**Background**

Small factories load machines, sort parts and inspect them at benches where people also work. They want a six-axis collaborative robot arm with a camera at its wrist. The operators run the arms themselves and pay for the repairs, so a stopped arm costs them twice. It is a middle-priced product.

**Goals**

- Carry 5 kg, camera included, with the load's centre on the tool axis and up to 100 mm in front of the mounting face.
- Reach at least 800 mm from the shoulder axis to the last axis.
- Turn at least 140° each way on the first five axes, and half a turn in all on the last with the camera fitted.
- Turn every axis at 130°/s or more.
- Return to a taught point within ±0.1 mm.
- Hold any pose when power fails, with the load sinking no more than 40 mm from rest.
- Sense contact with a person and stop, within the limits of ISO/TS 15066.
- Let the camera look along the tool, past a gripper 180 mm wide. Nothing of it may stand in front of the mounting face.
- Supply a gripper with 24 V at 0.4 A while the camera works.

**Constraints**

- 1,000 arms a year.
- At most 28 kg with the camera.
- 48 V DC supply, 200 W in typical work.
- IP54, 0 to 45 °C.
- Stands upright on a plate with four M8 bolts on a 148 mm circle and two 6 mm dowels, 146 mm apart on a line 10 mm off centre.
- Tool face to ISO 9409-1-50-4-M6.
- No cable may hang along the arm.
- The operator's own technician must be able to change a failed joint on site with hand tools.

**Design reasoning**

**What the load asks of each axis**

The worst pose is the arm level, with the wrist tilted so that the load lies furthest out. The load's centre is then 102.5 mm from J4 one way and 94 + 100 mm the other, or 219 mm in all.

- J2: the load is 408 + 376 + 219 = 1,003 mm out, which gives 5 × 9.81 × 1.003 = 49 N m. The arm's own weight adds an estimated 69 N m, so J2 holds about 118 N m.
- J4: 5 × 9.81 × 0.219 = 11 N m, and an estimated 13 N m with the wrist's own weight.

**Decisions**

1. **Two joint sizes, three of each.** J1 to J3 are large modules and J4 to J6 small ones, so a workshop stocks two spares. With large modules throughout, the wrist would gain an estimated 3 × 3.1 kg at about 0.8 m, or 73 N m more at J2. Small ones throughout give 14 N m where 118 is needed.

2. **Links side by side.** The forearm runs 121.5 mm beside the upper arm, which leaves 121.5 − 44 − 37.5 = 40 mm between the tubes. In one plane, links of these widths starting 69.5 mm from the elbow axis would meet at a fold of about 120°, short of the 140° asked. Link lengths of 408 and 376 mm and a wrist offset of 102.5 mm give a reach of 886.5 mm.

3. **Strain wave gears.** Three arc minutes of play in a planetary gear would move the tool 0.8 mm at full reach. The strain wave sets have 200 and 202 teeth and drive from the circular spline, at 101:1. Their crossed roller bearings carry the links.
   - Large: 1.6 N m from the motor × 101 × 0.75 = 121 N m; rated 120, peak 207. The gear allows a mean of 140.
   - Small: the motor could give 23 N m, but the gear's mean load limits the rating to 14; peak 34.
   - At 150 and 180°/s the motors turn at 2,525 and 3,030 rpm.

4. **A pin that catches a star wheel.** A plate brake holding 118 / 101 = 1.2 N m on two faces of 19 mm radius, at a friction of 0.3, needs about 100 N, and its magnet must pull against all of it. Here a solenoid lifts an 8 mm pin against a spring of 0.8 N. The pin drops between four arms on the motor shaft. The star is clamped with 450 N and slips at 0.1 × 450 × 2 × 0.019 × 101 = 173 N m at the joint, or 345 N m at a friction of 0.2. That is above the load, and below the estimated 369 N m that the gear bears in an emergency stop.

5. **Couplings closed through a gap.** The gear fills the barrel, so no screw can be driven from inside. A flange with M4 heads outside the 116 mm output end would grow to at least 130 mm. Instead ten hexagon screws stand in the next port. The output disc's keyholes pass over them, a twist of 9° (11° in the wrist) locks it, and a spanner tightens them through a 10 mm gap (6 mm in the wrist). The ten M4 screws hold an estimated 360 N m. A sliding ring and a rubber band close the gap.

6. **Wires through the middle.** A tube fixed to each joint's output has a bore of 13 mm, or 6 mm in the wrist. Four wires run from board to board: two for power and a twisted CAN pair. Ties on the cap posts keep the twist off the terminals. Power runs in AWG16 as far as J4 and AWG22 beyond, behind a 4 A fuse on each small board.

7. **Tubes sized for stiffness.** The upper tube is 6061-T6, 88 mm across with a 4 mm wall. The load bends it by 49 N × 799 mm × 256 mm / (69 GPa × 933,000 mm⁴) × 682 mm = 0.11 mm at the wrist. The forearm tube is 75 mm across with a 3 mm wall. Both are bonded and dowelled to turned ends.

8. **Camera behind the tool face.** Its axis lies 148.5 mm from the tool's, so the 72 mm ring light starts 112.5 mm out, beyond a gripper's 90 mm. The light's front is 3 mm behind the mounting face. A tee on the tool socket feeds the camera and leaves a second socket for the gripper.

**How the pieces are made**

- T housings: die-cast A380, 3,000 of each size a year. Milling the large one from solid would start from about 5 kg of billet. The castings have about 1° of draft and 0.5 mm of stock on machined faces.
- Elbow bend: a cored A356 casting, because straight die cores can't leave a curved hollow.
- Caps: moulded PC-ABS V0, on foam gaskets.
- Base, flanges, carriers and hubs: turned and milled aluminium. Output discs are 7075-T6.
- Motor shafts: 42CrMo4, with ground bearing seats.
- Camera kit: milled, sawn and laser-cut aluminium plate, anodised.
- Bought: gears, frameless motors, bearings, seals, encoders, solenoids, connectors, camera, lens and light.

**Building a joint, then the arm**

1. Bond the stator into the housing, then fit the carrier and lead grommet.
2. Build the shaft, its bearings and the rotor into the front flange, and press the flange in.
3. Fit the greased gear between its O-rings. Tighten its screws while the motor turns slowly, so that it settles on its cam.
4. Add the output disc and wire tube, then brake, encoders and board from the cap end.
5. Couple the links from the base outward, feeding the wires through first.
6. Fit each coupling's locating screw and tighten the coupling, then fit its sliding ring and band.
7. Connect and tie the wires, close the caps, clamp on the camera kit and calibrate.

To change a joint, the technician removes the caps, unplugs the wires and cuts their ties, then at each end of the joint moves the band and ring aside, takes out the locating screw, loosens ten screws and twists the coupling apart. At the upper arm the collar slides back to free the flange screws. To change J2, J3 comes off first, because the wires between them are taped inside the tube's far end.

**Check against the brief**

| Target | Verdict |
|---|---|
| 5 kg, centre 100 mm out | To be tested: by estimate J2 holds 118 of 120 N m and J4 13 of 14, and such margins are smaller than the estimate's own error. Both must be worked out from weighed parts before release; if they come out over, J2 needs a stronger motor and J4 a larger gear |
| Reach 800 mm | Met: 886.5 mm |
| Travel | Met by the joints themselves: J3 ±160°, J1, J2, J4 and J5 ±175°; J6 has 236° with the camera, and 196° where J5 stands at 90°. Over a flat bench J2 is missed: the elbow meets the bench at about 98°. The arm needs a pedestal no wider than its base and at least 408 × sin 50° + 60 + 20 − 119 = 274 mm high, with 20 mm clear under the elbow, whose sway counts against the ±0.1 mm |
| 130°/s | Met by rating: 150 and 180°/s; to be tested loaded. Beside people the contact limits will allow less, as 130°/s at full reach is 2.27 × 0.8865 = 2.0 m/s |
| ±0.1 mm | To be tested |
| Sink of 40 mm | Missed by the sum: a quarter motor turn at J2, J3 and J4 together gives 28 mm, and the caught star then slips. At a friction of 0.1, and none in the gear, that adds 118 × 0.89° / (173 − 118) = 1.9° at J2, or 33 mm. The star needs more arms, and the sum redoing with them; the pin's fall time comes on top, to be tested |
| Contact limits | To be tested |
| Camera position | Met: 112.5 mm from the axis, 3 mm behind the face; the lens's view past a long gripper is to be tested |
| Gripper supply | Met: 0.8 A less 0.3 A for camera and light leaves 0.5 A |
| 28 kg | Met: 24.6 kg by estimate |
| 48 V, 200 W | 48 V met; draw to be tested |
| IP54, 0 to 45 °C | Arm to be tested. The camera misses IP54, as its Ethernet and cable sockets are open: it needs a sealed housing in place of the cage and no wider, with a sealed ring light and a window in the light's bore as its front. The weight comes off the payload, and the heat inside at 45 °C is to be tested |
| Base and tool interfaces | Met: the base has four 9 mm holes on a 148 mm circle and two 6 mm dowel holes 146 mm apart, 10 mm off centre; the tool face has four M6 threads on 50 mm. The tool face's recess and pin hole are held to H7, as the standard asks; H8 would let them come out up to 0.014 and 0.006 mm wider than it allows |
| No hanging cable | Met: only the short leads of the camera and its light show, behind the tool face |
| Joint change on site | Met with hand tools; the time is to be tested |
| Middle price | Not costed: quotes for 1,000 arms a year are still to be had |

**Weak spots still open**

- J2 has about 2 N m in hand. Its gear's life is stated at 87 N m, so constant work at full reach shortens it, to (87 / 118)³ = 40% at the same speed. The mean load of the operators' real cycles has to be worked out.
- The large joints' peak of 207 N m is 3 above the usual figure for such a gear, and needs its maker's consent.
- There are no torque sensors. Contact is read from motor current, which friction in the gear blurs. That could hurt someone, so beside people the controller holds the arm to a speed at which measured contact forces stay within ISO/TS 15066, and no arm runs beside people until they have been measured; if no speed does, or work is then too slow, the joints need torque sensors and the room for them.
- The camera costs J6 part of its travel, and the controller must keep those limits.
- A catalogue M8 tee stands about 7 mm further out than the room given here, so a shorter one must be found, or the room and J6's limits changed to suit.
- In the wrist, the CAN contacts must leave their plug housing to pass the 6 mm tube, which slows a joint change.

The model that follows still lacks the pedestal and the camera's housing. The housing holds up its release, and so do the star's added arms, a tee that fits, the loads on J2 and J4 from weighed parts, and the contact measurements that set the speed limit; the pedestal must be ready when the first arm is set up on a bench. Its section, its fixing to the bench and the joint limits that keep the arm off it have still to be worked out.

design.py (build123d, millimetres) builds the pieces and their assembly, and ends with product, the parts list, where each made piece names the folder of its shop programs. Its other words: bodies: what moves as one, the first standing still; joins: how the copies of a body hold; joints: a tree, each at 0 in the pose drawn; stops: copies that meet at the end of a range; couples: gears, screws, belts and cables; followers: pushed along until they touch; springs: their two ends; order: each copy with the way it comes from, and how far; show: about six seconds of the product at work; stands: false if it is held, hung or bolted down; mounted: what a wall, door or bench holds; yearly: how many are made in a year; spec: the ratings, loads, sizes and flows of such a product; drives: what moves each axis; tools: tool points with their payload; harnesses: wires and cables with their ends, holds and runs, cut to length; tolerances: datums, sizes and fits that matter, by piece. Part 1 of 4:

FILE: design.py
"""Six-axis collaborative arm for 5 kg, with a caged camera on its tool flange."""

import math
from collections import defaultdict
from functools import cache

from build123d import *


# ---------------------------------------------------------------- axes
SHOULDER_HEIGHT = 119
SHOULDER_OFFSET = 140.5
UPPER_ARM = 408
ELBOW_OFFSET = 121.5
FOREARM = 376
WRIST_OFFSET = 102.5
TOOL_OFFSET = 94
TRAVEL = 175  # each way from the upright home pose
POSE = (-70, -32.5, 62.5, -15, 1, -2)
BASE_TURN = 90 - POSE[0]  # the connector lies a quarter turn from the shoulder's home

# ---------------------------------------------------------------- threads and fits
PITCH = {2: 0.4, 2.5: 0.45, 3: 0.5, 4: 0.7, 6: 1}
CLEARANCE = {2: 2.4, 2.5: 2.9, 3: 3.4, 4: 4.5, 8: 9}
SOCKET_HEAD = {2: (3.8, 1.5), 2.5: (4.5, 2), 3: (5.5, 2.5), 4: (7, 3)}  # ISO 4762: head, key
COUNTERBORE = {2.5: 5, 3: 6, 4: 8}
SINK = 2.24  # ISO 10642 head over thread diameter
SLIP, COUPLING_SLIP = 0.02, 0.06  # off the radius of a spigot
BOND = 0.05  # glue line
SEAT_PLAY, JOURNAL_GRIP = 0.01, 0.005  # on the radius of a bore for a bought ring (H7), and of a journal in one (m5)
PILOT_PLAY, FLANGE_GRIP = 0.005, 0.01  # on the radius of the registers that centre gear and motor shaft
FLANGE_STEP = 0.2  # the front flange passes the gear's register freely, and is pressed into a seat of its own
RING_GROOVE = {1: (1.3, 0.78), 1.5: (2, 1.15)}  # width and depth for an O-ring's cord, which is squeezed by 22% and fills 77%
LEAD = 0.4  # lead-in chamfer
REAM_STOCK, REAM_SHORT = 0.1, 0.5  # on the radius, and over the floor of a blind bore
STOCK = 0.5  # on die-cast faces that are machined
DRAFT = 1

# ---------------------------------------------------------------- joint modules
# A module's origin is where its axis crosses that of its side port: +z to the cap, +x to the port.
SLANT = 15  # of the cap's rim
ARCH_RAMP = 1.7
COUPLING_ANGLES = [a for a in range(30, 360, 30) if a != 180]
CARRIER_ANGLES = (45, 135, 225, 315)
HUB_ANGLES = (45, 135, 225, 315)
HEAD_ANGLE, BRAKE_ANGLE = 95, 266
RIB = 2
CAP_GAP = 0.8  # between housing and cap
GASKET, GASKET_SQUEEZED, GASKET_WIDTH, CAP_SKIRT = 3, 2, 3.2, 1  # closed-cell foam in a rebate
COUPLING_WASHER = 0.5  # captive under each hexagon head
SLIDING_RING, SLIDING_PLAY = 0.8, 0.8
BAND_PROUD = 0.6
BAND_STRETCH = 0.01  # the band's bore and lips are moulded under size
BAND_BODY, BAND_HEEL = 2.2, 0.8  # from each rim to the band's body, and to the knee of its lip
BAND_LIP, BAND_CREST = 1, 0.3  # a lip's thickness at its root, and the flat at its tip
BAND_TIP, BAND_SQUEEZE = 0.4, 0.5  # the tip lies so far inside the rim's edge, and the rim bends it by so much
RING_GAP = 2  # degrees
LOCATOR_SEAT = 1.2
HUB_SUNK, HUB_FLOOR = 0.3, 1  # under the disc's face, and behind the wire tube's end
TUBE_WALL, TUBE_GRIP, TUBE_LEAD, TUBE_FLAT = 1, 0.02, 0.7, 0.2
PRESS_LEAD, PRESS_ANGLE = 1.2, 15  # on the wire tube's pressed end
BUSH_GRIP, BUSH_WALL, BUSH_MOUTH, BUSH_NOSE = 2, 1.5, 0.9, 2.3
WASHER_GAP = 0.8  # fitted height of the wave washers
RETAINER_PLAY, RETAINER_GAP = 0.15, 30  # between the front bearing and its retaining ring, and degrees between the ring's ends

# Heights over the carrier's deck, the same in both sizes
MOTOR_RING, CODE_RING = 2, 3
SET_SCREW_LENGTH, SET_SCREW_ANGLES = 4, (150, 210)  # over the low side of the housing's rim
STAR, STAR_THICK, STAR_PLAY, ARMS, ARM_ROOT, ARM_TIP, ARM_BLEND = 16.5, 1.5, 0.1, 4, 6, 2.5, 2
THRUST_WASHER, KEY_FLAT = 1, 0.9
NUT, NUT_THICK, NUT_PITCH, NUT_RECESS, NUT_RELIEF, NUT_HOLE = STAR + STAR_THICK, 3, 0.5, 0.2, 0.8, 2
NECK_TOP, HUB_TOP = NUT + NUT_RECESS, NUT + NUT_THICK
SHAFT_END, TAIL_FLANGE, TAIL_GAP = 20, 0.8, 0.3
OUTPUT_RING, TUBE_END, ENCODER_HUB_TOP = 22, 28.5, 29.2
REAR_BUSH = ENCODER_HUB_TOP + BUSH_NOSE
TUBE_SCREW, TUBE_SCREW_LENGTH, TUBE_SCREW_ANGLE = 26.6, 3, 180
HEAD_THICK, HEAD_WIDTH, HEAD_DEPTH, HEAD_GAP = 5, 19, 12, 0.4  # each head is set on a feeler gauge before its screws are tightened
HEAD_HOLES = [(9, -6.5), (9, 6.5)]
HEAD_SPACER, HEAD_SCREW = 15, 30
BOARD, BOARD_THICK, POST_STUD = 28, 1.6, 6
BOARD_STUD = 5  # a board spacer's stud ends inside the carrier, clear of the housing's seat
SOLENOID_D, SOLENOID_HEIGHT, SOLENOID_PILOT, ARMATURE_D, PUSH_ROD_D = 13, 16, 2, 6, 2.5
SOLENOID_TOP = SOLENOID_HEIGHT - SOLENOID_PILOT
PIN_D, PIN_PLAY, PIN_LENGTH, PIN_BORE, PIN_FLOOR, PIN_STROKE = 8, 0.08, 6.5, 5.5, 1.5, 2
PIN = STAR + PIN_STROKE  # released
SPRING_D, SPRING_WIRE, SPRING_COILS, SPRING_FITTED, SPRING_FREE = 5, 0.3, 5, 6, 12  # 0.8 N released, 0.55 N engaged
GUIDE_ROOF = PIN + PIN_FLOOR + SPRING_FITTED
GUIDE_D, GUIDE_TOP, GUIDE_FOOT, GUIDE_EAR, GUIDE_SCREW, GUIDE_HOLES = 15, GUIDE_ROOF + 1, 5, 6, 10, [(0, -10.5), (0, 10.5)]
GUIDE_WINDOW, GUIDE_BACK, GUIDE_NOTCH = 2.5, -1.5, (3, 4)  # the star's arms sweep the window; the leads leave by the notch


class LARGE:
    """Base, shoulder and elbow."""
    name = "Large"
    # Rated: the motor's 1.6 N m through the gear at 75%. The gear allows a mean of 140 N m; its nominal life is stated at 87.
    rated, peak, speed = 120, 207, 150
    # skin
    r, barrel_r, blend = 58, 59, 5
    front, seam, port, rim, top = -61, -71, 69.5, 45, 81
    arch_top, arch_foot, arch_half = -26, -62, 55.5
    cap_wall, crown, bead_r, bead, facet = 3, 7, 60.3, 8, 0
    post_r, post, post_angles = 45, 50, (45, 135, 225, 315)
    # coupling
    m, recess, recess_r, bolt_r, bolt, twist, keyhole, disc_rim = 4, 6, 55.5, 50, 16, 9, 8.6, 8.5
    hub_ring, mid_ring, boss_r, pocket_draft, locator, locator_length = 17, 40, 3.5, 1, 2.5, 6
    face, floor = seam - recess, port - recess
    # strain wave gear, size 25
    gear_r, gear_screw_r, gear_angles, gear_screw = 55, 51, range(15, 360, 30), 35
    spline_r, spline_screw_r, spline_screws, spline_screw = 42.5, 38.5, 16, 25
    spline, race, brim, gear_back, web = -67, -57, -36, -33, -29
    race_r, cup_r = 44.5, 31.3
    cord, spline_ring, brim_ring = 1.5, 65, 92  # O-rings: cord and bores
    cam_back, cam_m, cam_screw, cam_screw_r, cam_screws, cam_r = -55, 3, 12, 17.5, 6, 22.6
    # motor and shaft
    stator_r, gap_r, stack, coil, slots = 42.5, 26, (-22, 8), 6, 18
    pilot_r, shaft_flange_r, shaft_flange, shaft_bore = 13, 21, 8, 19
    seal, front_bearing, rear_bearing = (35, 45, 4), (30, 42, 7), (25, 37, 7)
    tube_seal, tail_bearing, tail_flange = (15, 21, 3), (15, 21, 4), 23
    nose_r, wall = 27, 3
    bearing_hub_r, bearing_hub = 24, 4.5
    retainer, retainer_groove = (3.3, 1.7), (44.5, 1.85)  # the ring's wall and thickness; DIN 472 groove for a 42 bore
    carrier_r, carrier_front, seat, deck, flat = 54.5, 15, 18, 25, 45.5
    # brake, encoders and board
    brake_hub_r, set_screw, neck, star_root, star_r, pin_r = 18, 10, 30, 20, 31.5, 33.5
    nut_thread, nut_r = 28, 24
    disc, disc_free, disc_fitted, discs, shim = (46.5, 30.5, 0.6), 1.5, 0.8, 3, 0.5
    code_r, spacer_r, lead_r, board_r = 25, 46, 34.5, 52
    spacer_angles, lead_angle, service_angle = (32, 165, 243, 328), 185, 149
    # wire tube
    tube, hub_r, hub_flange, hub_m, hub_screw, hub_screw_r = tail_bearing[0], 21, 2.2, 3, 6, 16


class SMALL:
    """The three wrist joints."""
    name = "Small"
    rated, peak, speed = 14, 34, 180
    # skin
    r, barrel_r, blend = 37.5, 38.3, 4
    front, seam, port, rim, top = -49, -55, 47.5, 29.5, 58
    arch_top, arch_foot, arch_half = -24, -44, 40
    cap_wall, crown, bead_r, bead, facet = 2.2, 3, 39.2, 5, 30.5
    post_r, post, post_angles = 30, 45, (60, 180, 300)
    # coupling
    m, recess, recess_r, bolt_r, bolt, twist, keyhole, disc_rim = 3, 5, 35.5, 31, 12, 11, 6.8, 6.5
    hub_ring, mid_ring, boss_r, pocket_draft, locator, locator_length = 11, 24, 3.1, 1.5, 2, 5
    face, floor = seam - recess, port - recess
    # strain wave gear, size 14
    gear_r, gear_screw_r, gear_angles, gear_screw = 35, 32, range(0, 360, 45), 25
    spline_r, spline_screw_r, spline_screws, spline_screw = 25, 22, 8, 16
    spline, race, brim, gear_back, web = -53, -46, -32, -29.5, -26.5
    race_r, cup_r = 27, 17.9
    cord, spline_ring, brim_ring = 1, 37, 57  # O-rings: cord and bores
    cam_back, cam_m, cam_screw, cam_screw_r, cam_screws, cam_r = -45, 2.5, 8, 8.5, 4, 12.5
    # motor and shaft
    stator_r, gap_r, stack, coil, slots = 25, 15, (-19, -3), 4, 12
    pilot_r, shaft_flange_r, shaft_flange, shaft_bore = 5.5, 12, 7, 9
    seal, front_bearing, rear_bearing = (20, 28, 4), (17, 26, 5), (15, 24, 5)
    tube_seal, tail_bearing, tail_flange = (8, 12, 3), (8, 12, 3.5), 13.6
    nose_r, wall = 16.5, 2.5
    bearing_hub_r, bearing_hub = 15, 2.5
    retainer, retainer_groove = (2.2, 1.15), (27.2, 1.3)  # the ring's wall and thickness; DIN 472 groove for a 26 bore
    carrier_r, carrier_front, seat, deck, flat = 34.8, 2, 4, 10, 27.5
    # brake, encoders and board
    brake_hub_r, set_screw, neck, star_root, star_r, pin_r = 11.5, 12.5, 20, 14, 22.5, 24.5
    nut_thread, nut_r = 18, 15
    # 80 N: the star slips at 0.42 N m, which is 25 to 60 at the joint as friction varies by 40%. The gear bears 70 in an emergency stop.
    disc, disc_free, disc_fitted, discs, shim = (31.7, 20.4, 0.4), 1.1, 0.6, 1, 0
    code_r, spacer_r, lead_r, board_r = 16, 26, 19, 33.5
    spacer_angles, lead_angle, service_angle = (32, 198, 328), 218, 160
    # wire tube
    tube, hub_r, hub_flange, hub_m, hub_screw, hub_screw_r = tail_bearing[0], 13.5, 1.5, 2, 4, 10


GEAR_RATIO = 101  # 200 and 202 teeth, output from the circular spline
CAP_DRAFT = 1.5
GROOVE_PITCH, GROOVE_WIDTH, GROOVE_DEPTH, PANEL = 6, 2.6, 0.8, (30, 76)  # on the large cap

# ---------------------------------------------------------------- base
BASE_R, BASE_PLATE, NECK_R = 85, 21, 60
BASE_TOP = SHOULDER_HEIGHT + LARGE.seam
BASE_BOLT_R, BASE_BOLT_ANGLES = 74, (45, 135, 225, 315)
BASE_DOWEL, BASE_DOWELS = 6, [(-10, -73), (-10, 73)]
BASE_ROOM_R, BASE_FLOOR = 44, 10
EARTH_AT, EARTH_SCREW, EARTH_WASHER, EARTH_LUG = (0, 30), 6, 0.5, 0.8
MOUNT_AT, MOUNT_SCREW = [(33, -9), (33, 0)], 6  # tie mounts for the power and the CAN pair
MOUNT_WIDTH, MOUNT_TAB, MOUNT_BRIDGE, MOUNT_HEIGHT, TIE_SLOT = 5, 1.2, 7, 3.5, (3.2, 1.5)  # for 2.5 mm cable ties
BOSS_FACE, BOSS_WIDTH, BOSS_TOP, BOSS_BLEND = 83, 36, 41, 9
INLET_HEIGHT, INLET_FLANGE, INLET_THICK, INLET_SCREWS, INLET_SCREW = 20, 34, 2.5, 27, 8
INLET_SPIGOT, INLET_HOLE, INLET_DEPTH = 19, 19.5, 10

# ---------------------------------------------------------------- upper arm
UPPER_TUBE_R, UPPER_WALL, TUBE_SKIM = 44, 4, 0.5
TUBE_FLANGE, FLANGE_PLUG, FLANGE_BORE_R, FLANGE_SCREW, FLANGE_SUNK = 12.5, 25, 37, 16, 4.2
LINK_PIN, LINK_PIN_AT = 4, 12  # dowels through each bonded tube end, so far from it
UPPER_PIN, UPPER_PIN_ANGLES = 8, (45, 135, 225, 315)
COLLAR, COLLAR_WAIST, COLLAR_TIP_R = 28.5, (51.5, 19.5), 46
COLLAR_PLAY, COLLAR_SEAL = 0.25, (87, 3)  # an O-ring: bore and cord
COLLAR_GROOVE, COLLAR_RING = (4, 2.25), 23  # its room over the tube, and its place, clear of the dowels
DETENT_DEPTH, DETENT_FLOOR, DETENT_WIDTH = 0.35, 1.6, 3  # round the tube, for that ring to snap into
UPPER_TUBE = UPPER_ARM - 2 * (LARGE.floor + TUBE_FLANGE)
UPPER_SEAT_R = UPPER_TUBE_R - UPPER_WALL + TUBE_SKIM

# ---------------------------------------------------------------- elbow bend and forearm
# The bend's origin is where the forearm's axis (+x) crosses the elbow's (+z, toward the joint).
BEND_RIM, BEND_TIP = ELBOW_OFFSET + LARGE.seam, 69
BEND_CORNER = (63, 45)
BEND_FULLNESS = 2.25
BEND_WALL, BEND_STOCK = 4.5, 3
BEND_MOUTH_R, BEND_THROAT_R, BEND_FLANGE = 44, 25, 12
FOREARM_WALL, FOREARM_PLUG, FOREARM_NECK_R = 3, 20, 26.5
FOREARM_PIN, FOREARM_PIN_ANGLES = 6, (90, 270)  # filled and painted over
FOREARM_SEAT_R = SMALL.r - FOREARM_WALL + TUBE_SKIM
FOREARM_START = BEND_TIP + SMALL.front - SMALL.seam
FOREARM_TUBE = FOREARM - SMALL.port - (SMALL.front - SMALL.seam) - FOREARM_START

# ---------------------------------------------------------------- tool flange
# Its origin is the middle of the tool face: +z outward, +x to the pin hole. ISO 9409-1-50-4-M6.
TOOL_BOSS_R, TOOL_BOSS, TOOL_RECESS, TOOL_DEPTH = 31.5, 7, 31.5, 6
TOOL_BOLT_R, TOOL_BOLT_ANGLES, TOOL_PIN = 25, (45, 135, 225, 315), 6
TOOL_BODY, TOOL_BACK = 30, TOOL_OFFSET + SMALL.seam
TOOL_SEAT, TOOL_SEAT_R, TOOL_ROOM_R, TOOL_FLOOR = 28, 34.5, 28, 11
RING_BORE_R, RING_SCREW, RING_ANGLES = 22, 12, range(15, 360, 30)
SOCKET_BEHIND, SOCKET_SEAT, SOCKET_THREAD, SOCKET_PITCH, SOCKET_REACH = 22, 36.5, 8, 1, 50
SOCKET_FLATS, SOCKET_PLAY, SOCKET_NUT = 10, 0.1, 2
NUT_SEAT, NUT_SEAT_WIDTH, NUT_SEAT_CORNER = 28.2, 11.6, 3  # a flat in the room's wall
TOOL_BOARD_R, TOOL_BOARD_FLAT, TOOL_SPACER, TOOL_SPACER_R, TOOL_SPACER_ANGLES = 27, 24.8, 4, 22.5, (80, 180, 280)

# ---------------------------------------------------------------- camera kit, in the tool flange's frame
BRACKET_FRONT, BRACKET_THICK, BRACKET_WIDTH, CLAMP_R = -6.5, 10, 38, 41.5
BRACKET_BACK = BRACKET_FRONT - BRACKET_THICK
LUG_END, LUG_WIDTH, SLIT, PINCH_AT = -51, 28, 5, -45.5
BRACKET_WINDOWS, WINDOW_WIDTH, WINDOW_CORNER, BRACKET_HOLE = [(49, 78), (85, 103)], 22, 2.5, (43, 5)
RELIEF_END, RELIEF_WIDTH, RELIEF_DEPTH = (44.5, 9), 16, 2.5  # in the back, for the tee and the fingers on its nut
CAMERA_AXIS = 148.5
SHELF_UNDER, SHELF_THICK, SHELF_END = 103, 8, -128
SHELF_TOP = SHELF_UNDER + SHELF_THICK
BRACE_THICK, BRACE_SIDE, BRACE_SCREWS, BRACE_FOOT = 6, 16, (83, 95), -110
BRACE_OUTLINE = [(SHELF_UNDER, BRACKET_BACK), (74, BRACKET_BACK), (74, -26), (91, -116), (SHELF_UNDER, -116), (SHELF_UNDER, -104),
                 (96, -104), (82, -28), (SHELF_UNDER, -28)]
CAGE_R, CAGE_BAND, CAGE_THICK, CAGE_PITCH, CAGE_RINGS, CAGE_FOOT, CAGE_SCREW = 36, 4, 5, 17, 5, 28, 9
LIGHT_FRONT, LIGHT_BACK, LIGHT_BORE_R, LIGHT_DISH = -3, -31, 14, 7
LIGHT_SCREW_R, LIGHT_ANGLES, HOLDER_BORE_R = 28, (45, 135, 225, 315), 22
CAMERA_SIDE, CAMERA_FRONT, CAMERA_BACK, LENS_FRONT = 29, -63, -105, -17
BLOCK, CAMERA_SCREWS, CAMERA_THREAD = (10, 25), (-76, -93), 5
THUMB_HEAD, THUMB_HEIGHT, THUMB_GRIP = 7, 11, 4
CABLE_HOLE, GROMMET_SLIT = (-9, -42, 9), 0.2  # the camera's plug passes the bare hole
CAMERA_SOCKET, SOCKET_BOSS = (-8, -17.5, -79), (9, 6, 8)  # JST GH, 4 pins: its mouth, and the boss on the camera's side
RJ45, RJ45_LATCH, RJ45_DEPTH = (11.9, 6.9), (6.3, 3.3), 14  # Ethernet socket to IEC 60603-7, for loading jobs and seeing pictures


# ================================================================ shared sketches and cutters
def tan(degrees):
    return math.tan(math.radians(degrees))


def polar(r, angle):
    return r * math.cos(math.radians(angle)), r * math.sin(math.radians(angle))


def circle_of(r, angles):
    """Points on a circle: at the given angles, or so many evenly spaced."""
    if isinstance(angles, int):
        angles = [360 * (k + 0.5) / angles for k in range(angles)]
    return [polar(r, a) for a in angles]


def frame(origin, x_dir, z_dir):
    return Plane(origin, x_dir=x_dir, z_dir=z_dir).location


def section(*corners):
    """Half section of a turned piece: corners (r, z), or (r, z, chamfer)."""
    points = []
    for before, (r, z, *cut), after in zip(corners[-1:] + corners[:-1], corners, corners[1:] + corners[:1]):
        here = Vector(r, z)
        points += [here + (Vector(*other[:2]) - here).normalized() * cut[0] for other in (before, after)] if cut else [here]
    with BuildSketch(Plane.XZ) as sketch:
        with BuildLine():
            Polyline(*points, close=True)
        make_face()
    return sketch.sketch


def ring_section(inner, outer, low, high):
    return section((inner, low), (outer, low), (outer, high), (inner, high))


def reamed_to(r, floor, inward=1):
    """Corners at the end of a blind reamed bore. inward: -1 if the floor is its lower end."""
    return (r, floor - inward * REAM_SHORT), (r - REAM_STOCK, floor - inward * REAM_SHORT), (r - REAM_STOCK, floor)


def groove_radii(s, bore):
    """An O-ring in a face lies against the outer wall of its groove."""
    outer = bore / 2 + s.cord
    return outer - RING_GROOVE[s.cord][0], outer


def groove_depth(s):
    return RING_GROOVE[s.cord][1]


def ring_groove(s, bore, face, inward):
    return ring_section(*groove_radii(s, bore), *sorted((face, face + inward * groove_depth(s))))


def drill_depth(m, thread):
    return thread + 2 * PITCH[m]


def thread_depth(m, reach):
    """Thread for a screw that reaches so far in."""
    return reach + 2 * PITCH[m]


@cache
def tapped(m, thread):
    """A blind tapped hole under z = 0."""
    core, deep = (m - PITCH[m]) / 2, drill_depth(m, thread)
    with BuildPart() as hole:
        revolve(section((0, 0), (m / 2, 0), (m / 2, -thread), (core, -thread), (core, -deep), (0, -deep - core * tan(20))), Axis.Z)
    return hole.part


def coupling_thread(s):
    return thread_depth(s.m, s.bolt - s.disc_rim)


def locator_thread(s):
    return thread_depth(s.locator, s.locator_length - LOCATOR_SEAT)


def locator_spot(s):
    """The seat of the head leaves the rim whole, for the band's lip."""
    return 2 * s.locator + 0.2


def locator_place(s, r):
    """On the axis of the radial locating screw, in a coupling's frame."""
    return Pos(r, 0, s.locator + 0.2) * Rot(0, 90, 0)


@cache
def port_cutter(s, thread):
    """The female half of a coupling: z = 0 on its floor, +z outward, +x to the locating screw."""
    with BuildPart() as cutter:
        revolve(section((0, 0), (s.recess_r, 0), (s.recess_r, s.recess - LEAD), (s.recess_r + LEAD, s.recess),
                        (s.r + 3, s.recess), (s.r + 3, s.recess + 3), (0, s.recess + 3)), Axis.Z)
        with Locations(circle_of(s.bolt_r, COUPLING_ANGLES)):
            add(tapped(s.m, thread))
        with Locations(locator_place(s, s.recess_r + LOCATOR_SEAT)):
            Cylinder(CLEARANCE[s.locator] / 2, 4)
            Cylinder(locator_spot(s) / 2, 5, align=(Align.CENTER, Align.CENTER, Align.MIN))
    return cutter.part


def keyholes(s, z):
    """The screw heads pass the round ends, and a twist brings them behind the slots."""
    with BuildSketch(Plane.XY.offset(z)) as sketch:
        for angle in COUPLING_ANGLES:
            with BuildLine(mode=Mode.PRIVATE) as way:
                CenterArc((0, 0), s.bolt_r, angle, s.twist)
            SlotArc(way.line.edge(), CLEARANCE[s.m])
        with Locations(circle_of(s.bolt_r, [a + s.twist for a in COUPLING_ANGLES])):
            Circle(s.keyhole / 2)
    return sketch.sketch


def slanted(z):
    return Plane(Pos(0, 0, z) * Rot(0, -SLANT, 0))


def oval(r, z):
    """Where the slanted plane through z cuts a cylinder."""
    with BuildSketch(slanted(z)) as sketch:
        Ellipse(r / math.cos(math.radians(SLANT)), r)
    return sketch.sketch


def port_frame(s):
    return frame((s.floor, 0, 0), (0, 0, 1), (1, 0, 0))


UP = (Align.CENTER, Align.CENTER, Align.MIN)


# ================================================================ T housing, die cast
def arch_line(s, r):
    """Goes round the barrel in two arches; the step along it is a ramp of 1 in ARCH_RAMP."""
    rise = [(polar(s.barrel_r, a)[0] / s.arch_half) ** 2 for a in range(0, 360, 15)]
    return Edge.make_spline([Vector(*polar(-r, 15 * k), s.arch_top + (s.arch_foot - s.arch_top) * f + ARCH_RAMP * (r - s.barrel_r)) for k, f in enumerate(rise)],
                            periodic=True, parameters=list(range(len(rise) + 1)))


@cache
def housing_skin(s):
    with BuildPart() as arches:
        add(Solid.extrude(Face.make_surface_from_curves(arch_line(s, s.r - 0.3), arch_line(s, s.barrel_r + 0.3)), (0, 0, -s.r)))
        Cylinder(s.r, 4 * s.r, rotation=(0, 0, 180), mode=Mode.SUBTRACT)
    with BuildPart() as skin:
        Cylinder(s.barrel_r, 4 * s.r, rotation=(0, 0, 180))
        with BuildSketch(Plane.YZ):
            Circle(s.r)
        extrude(amount=s.port + STOCK)
        fillet([e for e in skin.edges() if e.geom_type not in (GeomType.LINE, GeomType.CIRCLE)], s.blend)
        split(bisect_by=Plane.XY.offset(s.front - STOCK))
        split(bisect_by=slanted(s.rim), keep=Keep.BOTTOM)
        add(arches.part, mode=Mode.SUBTRACT)
    return skin.part


def housing_bores(s):
    """Gear register, stator seat and carrier pilot: radius, from, to."""
    return [(s.gear_r + PILOT_PLAY, s.front, s.web), (s.stator_r + BOND, s.web, s.stack[1]), (s.stator_r - 1, s.stack[1], s.seat)]


def flange_seat(s):
    """The inner end of the gear's bore: radius, from."""
    return s.gear_r - FLANGE_STEP, s.gear_back + 0.5


def gear_thread(s):
    return thread_depth(s.m, s.gear_screw - (s.web - s.race))


CARRIER_SCREW = 12


def carrier_thread(s):
    return thread_depth(3, CARRIER_SCREW - (s.deck - s.seat))


@cache
def gear_room(s):
    """The cored way from the output end, with stock and draft."""
    corners = []
    for r, low, high in housing_bores(s):
        top = high + STOCK if high == s.seat else high - STOCK
        corners += [(r - 0.3, low - STOCK), (r - 0.3 - (high - low) * tan(DRAFT), top)]
    with BuildPart() as room:
        revolve(section((0, s.front - STOCK), *corners, (0, s.seat + STOCK)), Axis.Z)
    return room.part


@cache
def cap_room(s):
    """The cored room round the stator's sleeve, between ribs and screw bosses."""
    bottom, seat, outer, sleeve = s.web + s.wall, s.seat + STOCK, s.gear_r + 0.2, s.stator_r + s.wall
    with BuildPart() as room:
        revolve(section((sleeve, bottom, 0.8), (outer, bottom, 0.8), (outer + (s.top - bottom) * tan(0.75), s.top), (0, s.top), (0, seat),
                        (sleeve - (seat - bottom) * tan(DRAFT), seat)), Axis.Z)
        short = [a for a in s.gear_angles if a not in CARRIER_ANGLES]
        for angles, top in ((CARRIER_ANGLES, seat), (short, s.web + drill_depth(s.m, gear_thread(s)) + 2.5)):
            with BuildPart(mode=Mode.PRIVATE) as boss:
                with BuildSketch(Plane.XY.offset(bottom - 1)):
                    SlotCenterPoint((s.gear_screw_r + 3, 0), (s.gear_screw_r, 0), 2 * s.boss_r + 0.6)
                    with Locations((s.gear_screw_r, 0)):
                        Rectangle(s.gear_screw_r - s.stator_r, s.wall + 0.6, align=(Align.MAX, Align.CENTER))
                extrude(amount=top - bottom + 1, taper=DRAFT)
            with Locations([Rot(0, 0, a) for a in angles]):
                add(boss.part, mode=Mode.SUBTRACT)
    return room.part


def port_pockets(s):
    """Two rings of pockets between the ribs of the port, and the wire window on the cap side."""
    with BuildSketch() as outer:
        Circle(s.recess_r - 0.8)
        Circle(s.mid_ring + RIB, mode=Mode.SUBTRACT)
        with PolarLocations(s.bolt_r, 12):
            Rectangle(s.r, 2 * s.boss_r, mode=Mode.SUBTRACT)
        fillet(outer.vertices(), 1.8)
    with BuildSketch() as inner:
        Circle(s.mid_ring)
        Circle(s.hub_ring + RIB, mode=Mode.SUBTRACT)
        Polygon((0, 0), polar(s.r, -30), polar(s.r, 30), align=None, mode=Mode.SUBTRACT)
        with PolarLocations(s.r / 2, 12):
            Rectangle(s.r, RIB, mode=Mode.SUBTRACT)
        fillet(inner.vertices(), 1.5)
    with BuildSketch() as window:
        Polygon((RIB, 0), Vector(RIB, 0) + polar(s.r, -30), Vector(RIB, 0) + polar(s.r, 30), align=None)
        Circle(s.mid_ring, mode=Mode.INTERSECT)
        Circle(s.hub_ring)
        fillet(window.vertices().filter_by(lambda v: abs(v.Y) > 1), 2)
    return outer.sketch, inner.sketch, window.sketch


@cache
def port_room(s):
    outer, inner, window = port_pockets(s)
    inward = port_frame(s) * Pos(0, 0, STOCK) * Rot(180, 0, 0)
    with BuildPart() as pockets:
        extrude(outer, amount=0.62 * s.r, taper=s.pocket_draft)
        extrude(inner, amount=0.5 * s.r, taper=1.5)
    with BuildPart() as way:
        extrude(window, amount=s.floor - s.stator_r - s.wall - 2, taper=1.5)
    with BuildPart() as room:
        add(inward * pockets.part)
        Cylinder(s.barrel_r - 0.2, 4 * s.r, rotation=(0, 0, 180), mode=Mode.SUBTRACT)
        add(inward * way.part)
        with Locations(port_frame(s) * Pos(0, 0, STOCK)):
            Cone(s.recess_r - 0.6, s.recess_r - 0.3, s.recess, align=UP)
    return room.part


def housing_seats(s):
    """Corners of the machined bores, from the output face to the carrier's seat."""
    (gear_r, *_), (stator_r, *_), (pilot_r, *_) = housing_bores(s)
    flange_r, step = flange_seat(s)
    return ((gear_r, s.front, LEAD), (gear_r, step), (flange_r, step), (flange_r, s.web), (stator_r, s.web, LEAD), (stator_r, s.stack[1]),
            (pilot_r, s.stack[1]), (pilot_r, s.seat))


def make_housing(s):
    with BuildPart() as housing:
        add(housing_skin(s))
        add(gear_room(s), mode=Mode.SUBTRACT)
        add(cap_room(s), mode=Mode.SUBTRACT)
        revolve(section((0, s.front - 2), (s.r + 4, s.front - 2), (s.r + 4, s.front), *housing_seats(s),
                        (s.carrier_r + 0.5, s.seat), (s.carrier_r + 0.5, s.seat + 2), (0, s.seat + 2)), Axis.Z, mode=Mode.SUBTRACT)
        with Locations([Pos(x, y, s.web) * Rot(180, 0, 0) for x, y in circle_of(s.gear_screw_r, s.gear_angles)]):
            add(tapped(s.m, gear_thread(s)), mode=Mode.SUBTRACT)
        with Locations([(x, y, s.seat) for x, y in circle_of(s.gear_screw_r, CARRIER_ANGLES)]):
            add(tapped(3, carrier_thread(s)), mode=Mode.SUBTRACT)
        with Locations(port_frame(s)):
            add(port_cutter(s, coupling_thread(s)), mode=Mode.SUBTRACT)
        add(port_room(s), mode=Mode.SUBTRACT)
    return housing.part


# ================================================================ cap, moulded
def cap_rim(s, gap=CAP_GAP):
    return s.rim + gap / math.cos(math.radians(SLANT))


def cap_radius(s, z):
    return s.r + 0.1 - (z - s.rim) * tan(CAP_DRAFT)


def cap_screw_seat(s):
    return s.deck + s.post + 2.5


@cache
def cap_dome(s, inset):
    """The cap's plain outside, or with the wall as inset the room in it."""
    with BuildPart() as dome:
        Cone(cap_radius(s, 0) - inset, cap_radius(s, s.top - inset) - inset, s.top - inset, align=UP)
        fillet(dome.edges().group_by(Axis.Z)[-1], s.crown - inset)
        for side in (1, -1) if s.facet else ():
            split(bisect_by=Plane(Pos(0, side * s.facet, s.top) * Rot(-side * 35, 0, 0)).offset(-inset), keep=Keep.BOTTOM)
    return dome.part


def cap_grooves(s):
    """Grooves across the face, round a plain panel and the screws."""
    reach = cap_radius(s, s.top) - s.crown + 1
    with BuildSketch(Plane.XY.offset(s.top)) as sketch:
        with GridLocations(GROOVE_PITCH, 0, 2 * int(reach / GROOVE_PITCH), 1):
            Rectangle(GROOVE_WIDTH, 2 * reach)
        Circle(reach, mode=Mode.INTERSECT)
        Rectangle(PANEL[0] - GROOVE_PITCH, PANEL[1], mode=Mode.SUBTRACT)
        with Locations([(GROOVE_PITCH * round(x / GROOVE_PITCH), y * 1.1) for x, y in circle_of(s.post_r, s.post_angles)]):
            Rectangle(2 * GROOVE_PITCH, 20, mode=Mode.SUBTRACT)
    return sketch.sketch


@cache
def cap_skin(s):
    rim = cap_rim(s)
    with BuildPart() as skin:
        add(cap_dome(s, 0))
        split(bisect_by=slanted(rim))
        loft([oval(s.bead_r, rim), oval(s.bead_r - 0.2, rim + 0.55 * s.bead), oval(s.bead_r - 0.8, rim + 0.8 * s.bead),
              oval(s.r - 1.5, rim + 1.15 * s.bead)], ruled=True)
        if not s.facet:
            extrude(cap_grooves(s), amount=-GROOVE_DEPTH, mode=Mode.SUBTRACT)
        with Locations([(x, y, cap_screw_seat(s)) for x, y in circle_of(s.post_r, s.post_angles)]):
            Cone(3.3, 3.6, 5, align=UP, mode=Mode.SUBTRACT)
    return skin.part


@cache
def cap_hollow(s):
    with BuildPart() as hollow:
        add(cap_dome(s, s.cap_wall))
        with BuildSketch(Plane.XY.offset(s.top)):
            with PolarLocations(s.post_r + 6, len(s.post_angles), s.post_angles[0]):
                SlotCenterToCenter(12, 11)
        extrude(amount=s.deck + s.post - s.top, taper=2, mode=Mode.SUBTRACT)
        with Locations([(x, y, s.deck + s.post) for x, y in circle_of(s.post_r, s.post_angles)]):
            Cylinder(CLEARANCE[3] / 2 + 0.1, cap_screw_seat(s) - s.deck - s.post, align=UP)
        extrude(oval(s.bead_r - CAP_SKIRT, s.rim), amount=cap_rim(s, GASKET_SQUEEZED) - s.rim, dir=(0, 0, 1))  # rebate for the gasket
    return hollow.part


def make_cap(s):
    with BuildPart() as cap:
        add(cap_skin(s))
        add(cap_hollow(s), mode=Mode.SUBTRACT)
    return cap.part


def gasket_radii(s):
    outer = s.bead_r - CAP_SKIRT - 0.3
    return outer - GASKET_WIDTH, outer


def make_cap_gasket(s):
    inner, outer = gasket_radii(s)
    stretch = 1 / math.cos(math.radians(SLANT))
    with BuildPart() as gasket:
        with BuildSketch():
            Ellipse(outer * stretch, outer)
            Ellipse(inner * stretch, inner, mode=Mode.SUBTRACT)
        extrude(amount=GASKET)
    return gasket.part


# ================================================================ output side
def hub_spigot_r(s):
    return s.tube / 2 + 2


def spline_screw_seat(s):
    return s.face + s.m + 0.2


def hub_front(s):
    return s.face + HUB_SUNK


def hub_back(s):
    return hub_front(s) + s.hub_flange


def hub_thread(s):
    """Blind, so that the grease stays in."""
    return thread_depth(s.hub_m, s.hub_screw - s.hub_flange)


def make_output_disc(s):
    back, lip, bore = s.face + s.disc_rim, s.spline + 2, hub_spigot_r(s)
    ring_r, ring_floor = bore + RING_GROOVE[s.cord][0], hub_back(s) + groove_depth(s)
    with BuildPart() as disc:
        revolve(section((bore, ring_floor, 0.15), (ring_r, ring_floor), (ring_r, hub_back(s)), (s.hub_r + 0.3, hub_back(s)), (s.hub_r + 0.3, s.face, LEAD),
                        (s.recess_r - COUPLING_SLIP, s.face, LEAD), (s.recess_r - COUPLING_SLIP, back, LEAD), (s.spline_r + 2, back), (s.spline_r + 2, lip, LEAD),
                        (s.spline_r + SLIP, lip, LEAD), (s.spline_r + SLIP, s.spline), (bore, s.spline, LEAD)), Axis.Z)
        revolve(ring_groove(s, s.spline_ring, s.spline, -1), Axis.Z, mode=Mode.SUBTRACT)
        extrude(keyholes(s, s.face), amount=s.disc_rim, mode=Mode.SUBTRACT)
        with Locations([Pos(x, y, s.face) * Rot(180, 0, 0) for x, y in circle_of(s.spline_screw_r, s.spline_screws)]):
            CounterBoreHole(CLEARANCE[s.m] / 2, COUNTERBORE[s.m] / 2, spline_screw_seat(s) - s.face)
        with Locations([Pos(x, y, hub_back(s)) * Rot(180, 0, 0) for x, y in circle_of(s.hub_screw_r, HUB_ANGLES)]):
            add(tapped(s.hub_m, hub_thread(s)), mode=Mode.SUBTRACT)
        with Locations(Pos(0, 0, s.face) * locator_place(s, s.recess_r)):
            add(tapped(s.locator, locator_thread(s)), mode=Mode.SUBTRACT)
    return disc.part


def tube_ends(s):
    return hub_front(s) + HUB_FLOOR, s.deck + TUBE_END


def make_tube_hub(s):
    """The wire tube is pressed home on the floor of its bore, which sets the height of the absolute encoder's ring."""
    front, back, bore, way, floor = hub_front(s), hub_back(s), s.tube / 2, s.tube / 2 - TUBE_WALL, tube_ends(s)[0]
    with BuildPart() as hub:
        revolve(section((way, front - BUSH_NOSE), (bore, front - BUSH_NOSE, 0.3), (bore, front), (s.hub_r, front, 0.3), (s.hub_r, back, 0.3),
                        (hub_spigot_r(s) - SLIP, back), (hub_spigot_r(s) - SLIP, s.spline, LEAD), (bore, s.spline, 0.3),
                        *reamed_to(bore, floor, -1), (way, floor)), Axis.Z)
        with Locations([Pos(x, y, front) * Rot(180, 0, 0) for x, y in circle_of(s.hub_screw_r, HUB_ANGLES)]):
            CounterSinkHole(CLEARANCE[s.hub_m] / 2, SINK * s.hub_m / 2, counter_sink_angle=90)
    return hub.part


def make_o_ring(bore, cord):  # drawn round, as sold
    with BuildPart() as ring:
        Torus((bore + cord) / 2, cord / 2)
    return ring.part


def radial(angle, r, z):
    """A place at radius r whose +z points away from the axis."""
    return Rot(0, 0, angle) * Pos(r, 0, z) * Rot(0, 90, 0)


def make_wire_tube(s):
    """Pressed into its hub, and ground for the lip seal and the ball bearing in the motor shaft's tail."""
    (front, back), bore, seat, journal = tube_ends(s), s.tube / 2 - TUBE_WALL, s.tube / 2 + TUBE_GRIP, s.tube / 2 - JOURNAL_GRIP
    with BuildPart() as tube:
        revolve(section((bore, front), (seat - PRESS_LEAD * tan(PRESS_ANGLE), front), (seat, front + PRESS_LEAD), (seat, s.spline), (journal, s.spline),
                        (journal, back, TUBE_LEAD), (bore, back)), Axis.Z)
        with Locations(radial(TUBE_SCREW_ANGLE, s.tube / 2 - TUBE_FLAT, s.deck + TUBE_SCREW)):
            Box(SHAFT_FLAT_WIDTH, s.tube, 2, align=UP, mode=Mode.SUBTRACT)
    return tube.part


def make_wire_bush(s):
    """Caps an end of the wire way, which stops at z = 0."""
    socket, outer, way = s.tube / 2 + 2 * BOND, s.tube / 2 + BUSH_WALL, s.tube / 2 - TUBE_WALL
    with BuildPart() as bush:
        revolve(section((socket, -BUSH_GRIP, 0.3), (outer, -BUSH_GRIP), (outer - (BUSH_GRIP + BUSH_WALL) * tan(DRAFT), BUSH_WALL, 0.5),
                        (way, BUSH_WALL, BUSH_MOUTH), (way, 0), (socket, 0)), Axis.Z)
    return bush.part


def screw_gap(s):
    return s.front - s.seam


def make_sliding_ring(s):
    """A split strip that springs over the screw gap."""
    with BuildPart() as ring:
        revolve(ring_section(s.recess_r, s.recess_r + SLIDING_RING, 0, screw_gap(s) - SLIDING_PLAY), Axis.Z, 360 - RING_GAP)
    return ring.part


def make_sealing_band(s):  # drawn as moulded; stretched over the sliding ring it stands about 0.5 further out
    """Two greased lips of 50 Shore A lean inward and bend against the rims: together by 1, where gap and rubber vary by 0.65 at most."""
    seat, outer = s.recess_r + SLIDING_RING, s.r + BAND_PROUD
    stretch = seat * BAND_STRETCH
    tip = s.r - BAND_TIP - stretch
    edge = [(seat - stretch, BAND_BODY), (outer - BAND_LIP, BAND_BODY), (outer - BAND_LIP, BAND_HEEL + BAND_LIP / 2),
            (tip - BAND_CREST, BAND_CREST - BAND_SQUEEZE), (tip, -BAND_SQUEEZE), (outer, BAND_HEEL)]
    with BuildPart() as band:
        revolve(section(*edge, *[(r, screw_gap(s) - z) for r, z in edge[::-1]]), Axis.Z)
    return band.part


# ================================================================ strain wave gear and output bearing, bought
def raceway(s, r):
    middle, size = (s.race + s.brim) / 2, (s.gear_screw_r - s.race_r) / 2.5
    return (r, middle - size), (r + size, middle), (r, middle + size)


def make_output_bearing_outer(s):
    with BuildPart() as ring:
        revolve(section((s.race_r, s.race), *raceway(s, s.race_r), (s.race_r, s.brim), (s.gear_r, s.brim, 0.3), (s.gear_r, s.race, 0.2)), Axis.Z)
        revolve(ring_groove(s, s.brim_ring, s.brim, -1), Axis.Z, mode=Mode.SUBTRACT)
        with Locations([(x, y, s.race) for x, y in circle_of(s.gear_screw_r, s.gear_angles)]):
            Hole(CLEARANCE[s.m] / 2)
    return ring.part


def race_thread(s):
    return thread_depth(s.m, spline_screw_seat(s) + s.spline_screw - s.race)


SPLINE_PILOT = 1.5


def make_output_bearing_inner(s):
    """Its recess takes an O-ring and the circular spline's pilot."""
    r, bore, pilot, floor = s.race_r - 0.04, s.spline_ring / 2, groove_radii(s, s.spline_ring)[1], s.race + SPLINE_PILOT + groove_depth(s)
    with BuildPart() as ring:
        revolve(section((r, s.race), *raceway(s, r), (r, s.brim - 0.5), (bore, s.brim - 0.5), (bore, floor), (pilot, floor), (pilot, s.race)), Axis.Z)
        with Locations([(x, y, s.race) for x, y in circle_of(s.spline_screw_r, s.spline_screws)]):
            Cylinder(s.m / 2, race_thread(s), align=UP, mode=Mode.SUBTRACT)
    return ring.part


def make_circular_spline(s):
    bore, pilot, end = s.cup_r + 0.1, groove_radii(s, s.spline_ring)[1], s.race + SPLINE_PILOT
    with BuildPart() as spline:
        revolve(section((bore, s.spline), (s.spline_r, s.spline, 0.5), (s.spline_r, s.race), (pilot, s.race), (pilot, end), (bore, end)), Axis.Z)
        with Locations([(x, y, s.race) for x, y in circle_of(s.spline_screw_r, s.spline_screws)]):
            Hole(CLEARANCE[s.m] / 2)
    return spline.part


def make_flexspline(s):
    """The hat: a toothed cup, a diaphragm and a brim."""
    inner, skin, brim_r = s.cup_r - 0.5, s.brim + 1, s.race_r + 0.5
    with BuildPart() as hat:
        revolve(section((inner, s.spline + 1), (s.cup_r, s.spline + 1), (s.cup_r, skin), (brim_r, skin), (brim_r, s.brim), (s.gear_r, s.brim),
                        (s.gear_r, s.gear_back, 0.3), (brim_r, s.gear_back), (brim_r, skin + 0.5), (inner, skin + 0.5)), Axis.Z)
        with Locations([(x, y, s.brim) for x, y in circle_of(s.gear_screw_r, s.gear_angles)]):
            Hole(CLEARANCE[s.m] / 2)
    return hat.part


def cam_screw_seat(s):
    return s.spline + 1 + s.cam_m + 0.2


def make_wave_generator(s):  # the oval cam and its thin bearing as one round piece
    """The screws pass through the cam, inside the bearing, whose balls run between the two grooves."""
    front, outer = s.spline + 1, s.cup_r - 0.6
    with BuildPart() as cam:
        revolve(section((s.pilot_r, front), (outer, front, 0.3), (outer, s.cam_back, 0.3), (s.pilot_r, s.cam_back, 0.5)), Axis.Z)
        for z in (front, s.cam_back):
            revolve(ring_section(s.cam_r + 1, outer - 1, z - 1, z + 1), Axis.Z, mode=Mode.SUBTRACT)
        with Locations([Pos(x, y, front) * Rot(180, 0, 0) for x, y in circle_of(s.cam_screw_r, s.cam_screws)]):
            CounterBoreHole(CLEARANCE[s.cam_m] / 2, COUNTERBORE[s.cam_m] / 2, cam_screw_seat(s) - front)
    return cam.part


# ================================================================ motor, shaft and bearings
def make_stator(s):
    low, high = s.stack
    with BuildPart() as stator:
        revolve(section((s.gap_r, low), (s.stator_r, low, 0.3), (s.stator_r, high, 0.3), (s.gap_r, high)), Axis.Z)
        with BuildSketch(Plane.XY.offset(low - s.coil)):
            with PolarLocations((s.gap_r + s.stator_r) / 2 - 0.5, s.slots, s.lead_angle):
                RectangleRounded(s.stator_r - s.gap_r - 3, 2 * math.pi * s.gap_r / s.slots, 2.5)
        extrude(amount=high - low + 2 * s.coil)
    return stator.part


BEARING_NOSE = 1.2  # wall of a sleeve that bears on an inner ring only


def make_rotor(s):
    bore, (low, high) = s.front_bearing[0] / 2, s.stack
    with BuildPart() as rotor:
        revolve(section((bore, s.web, 0.3), (bore + BEARING_NOSE, s.web), (bore + BEARING_NOSE, low - 1), (s.gap_r - 0.5, low - 1),
                        (s.gap_r - 0.5, high + 1), (bore, high + 1)), Axis.Z)
    return rotor.part


SHAFT_FLAT, SHAFT_FLAT_WIDTH, CAM_PILOT = 0.4, 4, 4


def cam_thread(s):
    return thread_depth(s.cam_m, cam_screw_seat(s) + s.cam_screw - s.cam_back)


def tail_seat(s):
    """The tail bearing's front face; its flange lies on the shaft's end."""
    return s.deck + SHAFT_END + TAIL_FLANGE - s.tail_bearing[2]


def tube_seal_floor(s):
    return tail_seat(s) - TAIL_GAP - s.tube_seal[2]

def make_motor_shaft(s):
    bore, seal, front, rear = s.shaft_bore / 2, s.seal[0] / 2, s.front_bearing[0] / 2, s.rear_bearing[0] / 2
    nose, flange, shoulder = s.cam_back - CAM_PILOT, s.cam_back + s.shaft_flange, s.web - s.front_bearing[2]
    journal, end, tail = s.carrier_front + s.rear_bearing[2], s.deck + SHAFT_END, s.tail_bearing[1] / 2 - JOURNAL_GRIP
    with BuildPart() as shaft:
        revolve(section((bore, nose, 0.3), (s.pilot_r + JOURNAL_GRIP, nose, LEAD), (s.pilot_r + JOURNAL_GRIP, s.cam_back), (s.shaft_flange_r, s.cam_back, 0.3),
                        (s.shaft_flange_r, flange, 0.3), (seal, flange), (seal, shoulder - 1.5), (seal - 0.8, shoulder),
                        (front + JOURNAL_GRIP, shoulder), (front + JOURNAL_GRIP, s.web), (front - SLIP, s.web + 0.5),
                        (front - SLIP, s.carrier_front, (front - rear) / 3), (rear + JOURNAL_GRIP, s.carrier_front), (rear + JOURNAL_GRIP, journal),
                        (rear - SLIP, journal + 0.5), (rear - SLIP, end, 0.3), (tail, end, 0.3), (tail, tube_seal_floor(s)), (bore, tube_seal_floor(s))), Axis.Z)
        with Locations([Pos(x, y, s.cam_back) * Rot(180, 0, 0) for x, y in circle_of(s.cam_screw_r, s.cam_screws)]):
            add(tapped(s.cam_m, cam_thread(s)), mode=Mode.SUBTRACT)
        with Locations([radial(angle, rear - SHAFT_FLAT, s.deck + s.set_screw) for angle in SET_SCREW_ANGLES]):
            Box(SHAFT_FLAT_WIDTH, 2 * rear, 2, align=UP, mode=Mode.SUBTRACT)
    return shaft.part


def seal_seat(s):
    return s.web - s.front_bearing[2] - 1.5


def retainer_groove_ends(s):
    far = s.web + RETAINER_PLAY + s.retainer[1]
    return far - s.retainer_groove[1], far


def make_front_flange(s):
    bearing_r, shoulder, nose = s.front_bearing[1] / 2 + SEAT_PLAY, s.web - s.front_bearing[2], seal_seat(s) - s.seal[2]
    rim, mouth = flange_seat(s)[0] + FLANGE_GRIP, s.web + s.bearing_hub
    with BuildPart() as flange:
        revolve(section((s.seal[1] / 2, nose, LEAD), (s.nose_r, nose, LEAD), (s.nose_r, s.gear_back), (rim, s.gear_back, 0.3),
                        (rim, s.web, LEAD), (s.bearing_hub_r, s.web), (s.bearing_hub_r, mouth, 0.3), (bearing_r, mouth, LEAD), (bearing_r, shoulder),
                        (bearing_r - 1.3, shoulder), (bearing_r - 1.3, seal_seat(s)), (s.seal[1] / 2, seal_seat(s))), Axis.Z)
        revolve(ring_section(0, s.retainer_groove[0] / 2, *retainer_groove_ends(s)), Axis.Z, mode=Mode.SUBTRACT)
        revolve(ring_groove(s, s.brim_ring, s.gear_back, 1), Axis.Z, mode=Mode.SUBTRACT)
        with Locations([(x, y, s.web) for x, y in circle_of(s.gear_screw_r, s.gear_angles)]):
            Hole(CLEARANCE[s.m] / 2)
    return flange.part


def make_retaining_ring(s):
    """Takes the wave generator's thrust toward the motor. It has no lugs, which would touch the rotor."""
    (wall, thick), outer, far = s.retainer, s.retainer_groove[0] / 2, retainer_groove_ends(s)[1]
    with BuildPart() as ring:
        revolve(ring_section(outer - wall, outer, far - thick, far), Axis.Z, 360 - RETAINER_GAP)
    return ring.part


def make_shaft_seal(sizes):  # at its nominal sizes; as sold, the rim is over size and the lip under size
    shaft, outer, width = sizes[0] / 2, sizes[1] / 2, sizes[2]
    with BuildPart() as seal:
        revolve(section((outer, 0, 0.5), (outer, -width), (outer - 1, -width), (outer - 1, -1), (shaft + 1.3, -1), (shaft + 1, 0.6 - width),
                        (shaft, 0.6 - width), (shaft, 1.4 - width), (shaft + 0.7, 0)), Axis.Z)
    return seal.part


def head_place(s):
    return Rot(0, 0, HEAD_ANGLE) * Pos(s.code_r + HEAD_GAP, 0, s.deck)


def brake_place(s):
    return Rot(0, 0, BRAKE_ANGLE) * Pos(s.pin_r, 0, s.deck)


def spots_on(place, points):
    return [tuple((place * Pos(*p)).position)[:2] for p in points]


def carrier_threads(s):
    """The M2.5 holes for board spacers and read heads."""
    return circle_of(s.spacer_r, s.spacer_angles) + spots_on(head_place(s), HEAD_HOLES)


PILOT_HOLE = SOLENOID_PILOT + 0.5
LEAD_SLOT = (7, 8)  # between centres, wide
LINER, LINER_LENGTH, LINER_HEAD, LINER_SQUEEZE = 1, 8, 0.8, 0.2
LINER_BARB, LINER_NOSE, LINER_LEAD = 0.5, 0.8, 0.6  # the barb's reach past the slot's edge, its length and its lead-in
LINER_RECESS = 10  # wide, round the grommet's head


def lead_slot_place(s):
    return Rot(0, 0, s.lead_angle) * Pos(s.lead_r, 0, s.deck)


def liner_sunk(s):
    """The thicker carrier is recessed to the grommet's length."""
    return s.deck - s.carrier_front - LINER_LENGTH


def make_lead_grommet():
    """Lines the carrier's slot, into which it is squeezed until its barb springs out on the motor's side."""
    centres, width = LEAD_SLOT
    with BuildPart() as grommet:
        for proud, z, length in ((LINER_HEAD, 0, LINER), (LINER_SQUEEZE, 0, -LINER_LENGTH), (LINER_BARB, -LINER_LENGTH, -LINER_NOSE)):
            with BuildSketch(Plane.XY.offset(z)):
                SlotCenterToCenter(centres, width + 2 * proud, rotation=90)
                SlotCenterToCenter(centres, width - 2 * LINER, rotation=90, mode=Mode.SUBTRACT)
            extrude(amount=length)
        chamfer(grommet.faces().sort_by(Axis.Z)[0].outer_wire().edges(), LINER_LEAD)
    return grommet.part


def make_carrier(s):
    bearing_r, shoulder, pilot = s.rear_bearing[1] / 2 + SEAT_PLAY, s.carrier_front + s.rear_bearing[2] + WASHER_GAP, housing_bores(s)[2][0] - PILOT_PLAY
    with BuildPart() as carrier:
        revolve(section((bearing_r, s.carrier_front, LEAD), (pilot, s.carrier_front, LEAD), (pilot, s.seat), (s.carrier_r, s.seat, 0.3),
                        (s.carrier_r, s.deck, 0.3), (bearing_r - 1.8, s.deck, 0.3), (bearing_r - 1.8, shoulder), (bearing_r, shoulder)), Axis.Z)
        split(bisect_by=Plane.YZ.offset(s.flat), keep=Keep.BOTTOM)
        with Locations((0, 0, s.deck)):
            with Locations(circle_of(s.gear_screw_r, CARRIER_ANGLES)):
                Hole(CLEARANCE[3] / 2)
            with Locations(circle_of(s.post_r, s.post_angles) + spots_on(brake_place(s), GUIDE_HOLES)):
                Hole(3 / 2)
            with Locations(carrier_threads(s)):
                Hole(2.5 / 2)
        with Locations(brake_place(s)):
            Hole(SOLENOID_D / 2, PILOT_HOLE)
        with BuildSketch(Plane(lead_slot_place(s))):
            SlotCenterToCenter(*LEAD_SLOT, rotation=90)
        extrude(amount=s.carrier_front - s.deck, mode=Mode.SUBTRACT)
        if liner_sunk(s):
            with BuildSketch(Plane(lead_slot_place(s))):
                SlotCenterToCenter(LEAD_SLOT[0], LINER_RECESS, rotation=90)
            extrude(amount=-liner_sunk(s), mode=Mode.SUBTRACT)
    return carrier.part


def make_bearing_ring(sizes, outer, flange=0):  # the row of balls is a ridge on the inner ring
    bore, outside, width = sizes[0] / 2, sizes[1] / 2, sizes[2]
    race = bore + 0.32 * (outside - bore) + 0.05 * outer
    track = (race, 0), (race, 0.35 * width), (race + 0.15 * width, width / 2), (race, 0.65 * width), (race, width)
    seat = outside if outer else bore
    back = [(flange / 2, width), (flange / 2, width - TAIL_FLANGE), (seat, width - TAIL_FLANGE)] if flange else [(seat, width, 0.3)]
    with BuildPart() as ring:
        revolve(section(*track, *back, (seat, 0, 0.3)), Axis.Z)
    return ring.part


def make_wave_washer(inner, outer):  # the ring that its waves fill when fitted
    with BuildPart() as washer:
        revolve(ring_section(inner / 2, outer / 2, 0, WASHER_GAP), Axis.Z)
    return washer.part


# ================================================================ brake and encoders, over the deck
def disc_seat(s):
    """The hub's shoulder under the shim and the nested disc springs."""
    return STAR - THRUST_WASHER - s.disc_fitted - (s.discs - 1) * s.disc[2] - s.shim


def relief_r(s):
    return s.nut_thread / 2 - 0.7 * NUT_PITCH


KEY_FLOOR = STAR - THRUST_WASHER - 0.3


def make_brake_hub(s):
    bore, foot, neck, thread = s.rear_bearing[0] / 2, s.carrier_front + s.rear_bearing[2] - s.deck, s.neck / 2, s.nut_thread / 2
    with BuildPart() as hub:
        revolve(section((bore, foot, 0.3), (bore + BEARING_NOSE, foot), (bore + BEARING_NOSE, 0.8), (s.brake_hub_r + 1, 0.8), (s.brake_hub_r + 1, MOTOR_RING),
                        (s.brake_hub_r - BOND, MOTOR_RING), (s.brake_hub_r - BOND, disc_seat(s), 0.3), (neck, disc_seat(s)), (neck, NECK_TOP),
                        (relief_r(s), NECK_TOP), (relief_r(s), NECK_TOP + NUT_RELIEF), (thread, NECK_TOP + NUT_RELIEF), (thread, HUB_TOP, 0.3),
                        (bore, HUB_TOP, 0.3)), Axis.Z)
        with Locations([radial(angle, neck - KEY_FLAT, KEY_FLOOR) for angle in (90, 270)]):
            Box(s.neck, s.neck, 2, align=(Align.MAX, Align.CENTER, Align.MIN), mode=Mode.SUBTRACT)
        with Locations([radial(angle, 0, s.set_screw) for angle in SET_SCREW_ANGLES]):
            Cylinder(3 / 2, s.star_r, align=UP, mode=Mode.SUBTRACT)
    return hub.part


def make_disc_spring(s):
    """Drawn at its fitted height."""
    outer, inner, thick = s.disc[0] / 2, s.disc[1] / 2, s.disc[2]
    with BuildPart() as spring:
        revolve(section((inner, 0), (inner + 0.4, 0), (outer, s.disc_fitted - thick), (outer, s.disc_fitted), (outer - 0.4, s.disc_fitted), (inner, thick)), Axis.Z)
    return spring.part


SHIM_D = 42


def make_brake_shim(s):  # DIN 988
    with BuildPart() as shim:
        revolve(ring_section(s.neck / 2 + BOND, SHIM_D / 2, 0, s.shim), Axis.Z)
    return shim.part


def thrust_washer_outline(s):
    with BuildSketch() as hole:
        Circle(s.neck / 2 + STAR_PLAY)
        Rectangle(2 * s.neck, s.neck - 2 * (KEY_FLAT - STAR_PLAY), mode=Mode.INTERSECT)
    with BuildSketch() as sketch:
        Circle(s.disc[0] / 2 + 0.15)
        add(hole.sketch, mode=Mode.SUBTRACT)
    return sketch.sketch


def make_thrust_washer(s):
    """Keyed on the hub's flats, so that the star slips on it and the springs stand still."""
    with BuildPart() as washer:
        extrude(thrust_washer_outline(s), amount=THRUST_WASHER)
    return washer.part


def star_outline(s):
    """The tapered arms bend, and take the blow on the pin without yielding."""
    root, tip = s.star_root - ARM_BLEND, s.star_r + 0.5
    with BuildSketch() as sketch:
        Circle(s.star_root)
        with PolarLocations(0, ARMS, BRAKE_ANGLE + 180 / ARMS):
            Polygon((root, -ARM_ROOT / 2), (tip, -ARM_TIP / 2), (tip, ARM_TIP / 2), (root, ARM_ROOT / 2), align=None)
        Circle(s.star_r, mode=Mode.INTERSECT)
        ends = [v for e in sketch.edges().filter_by(GeomType.LINE) for v in e.vertices()]
        fillet([v for v in ends if Vector(v).length < s.star_root + 1], ARM_BLEND)
        Circle(s.neck / 2 + STAR_PLAY, mode=Mode.SUBTRACT)
    return sketch.sketch


def make_brake_star(s):
    """Slips between springs and nut when the pin catches an arm at speed."""
    with BuildPart() as star:
        extrude(star_outline(s), amount=STAR_THICK)
    return star.part


def spanner_holes(s):
    return circle_of(s.nut_r - 2.5, 2)


def make_brake_nut(s):
    """Ring nut for a pin spanner. It is tightened against the hub's neck, whose length sets the springs, and rubs on the star's rim only."""
    bore, land = s.nut_thread / 2, s.star_root - 2
    with BuildPart() as nut:
        revolve(section((bore, NUT_RECESS), (land - 1, NUT_RECESS), (land, 0), (s.nut_r, 0, 0.3), (s.nut_r, NUT_THICK), (bore, NUT_THICK)), Axis.Z)
        with Locations(spanner_holes(s)):
            Hole(NUT_HOLE / 2)
    return nut.part


def guide_foot_outline():
    with BuildSketch() as sketch:
        Circle(GUIDE_D / 2)
        SlotCenterToCenter(math.dist(*GUIDE_HOLES), GUIDE_EAR, rotation=90)
        fillet(sketch.vertices().filter_by(lambda v: 1 < abs(v.Y) < GUIDE_D / 2), 4)
    return sketch.sketch
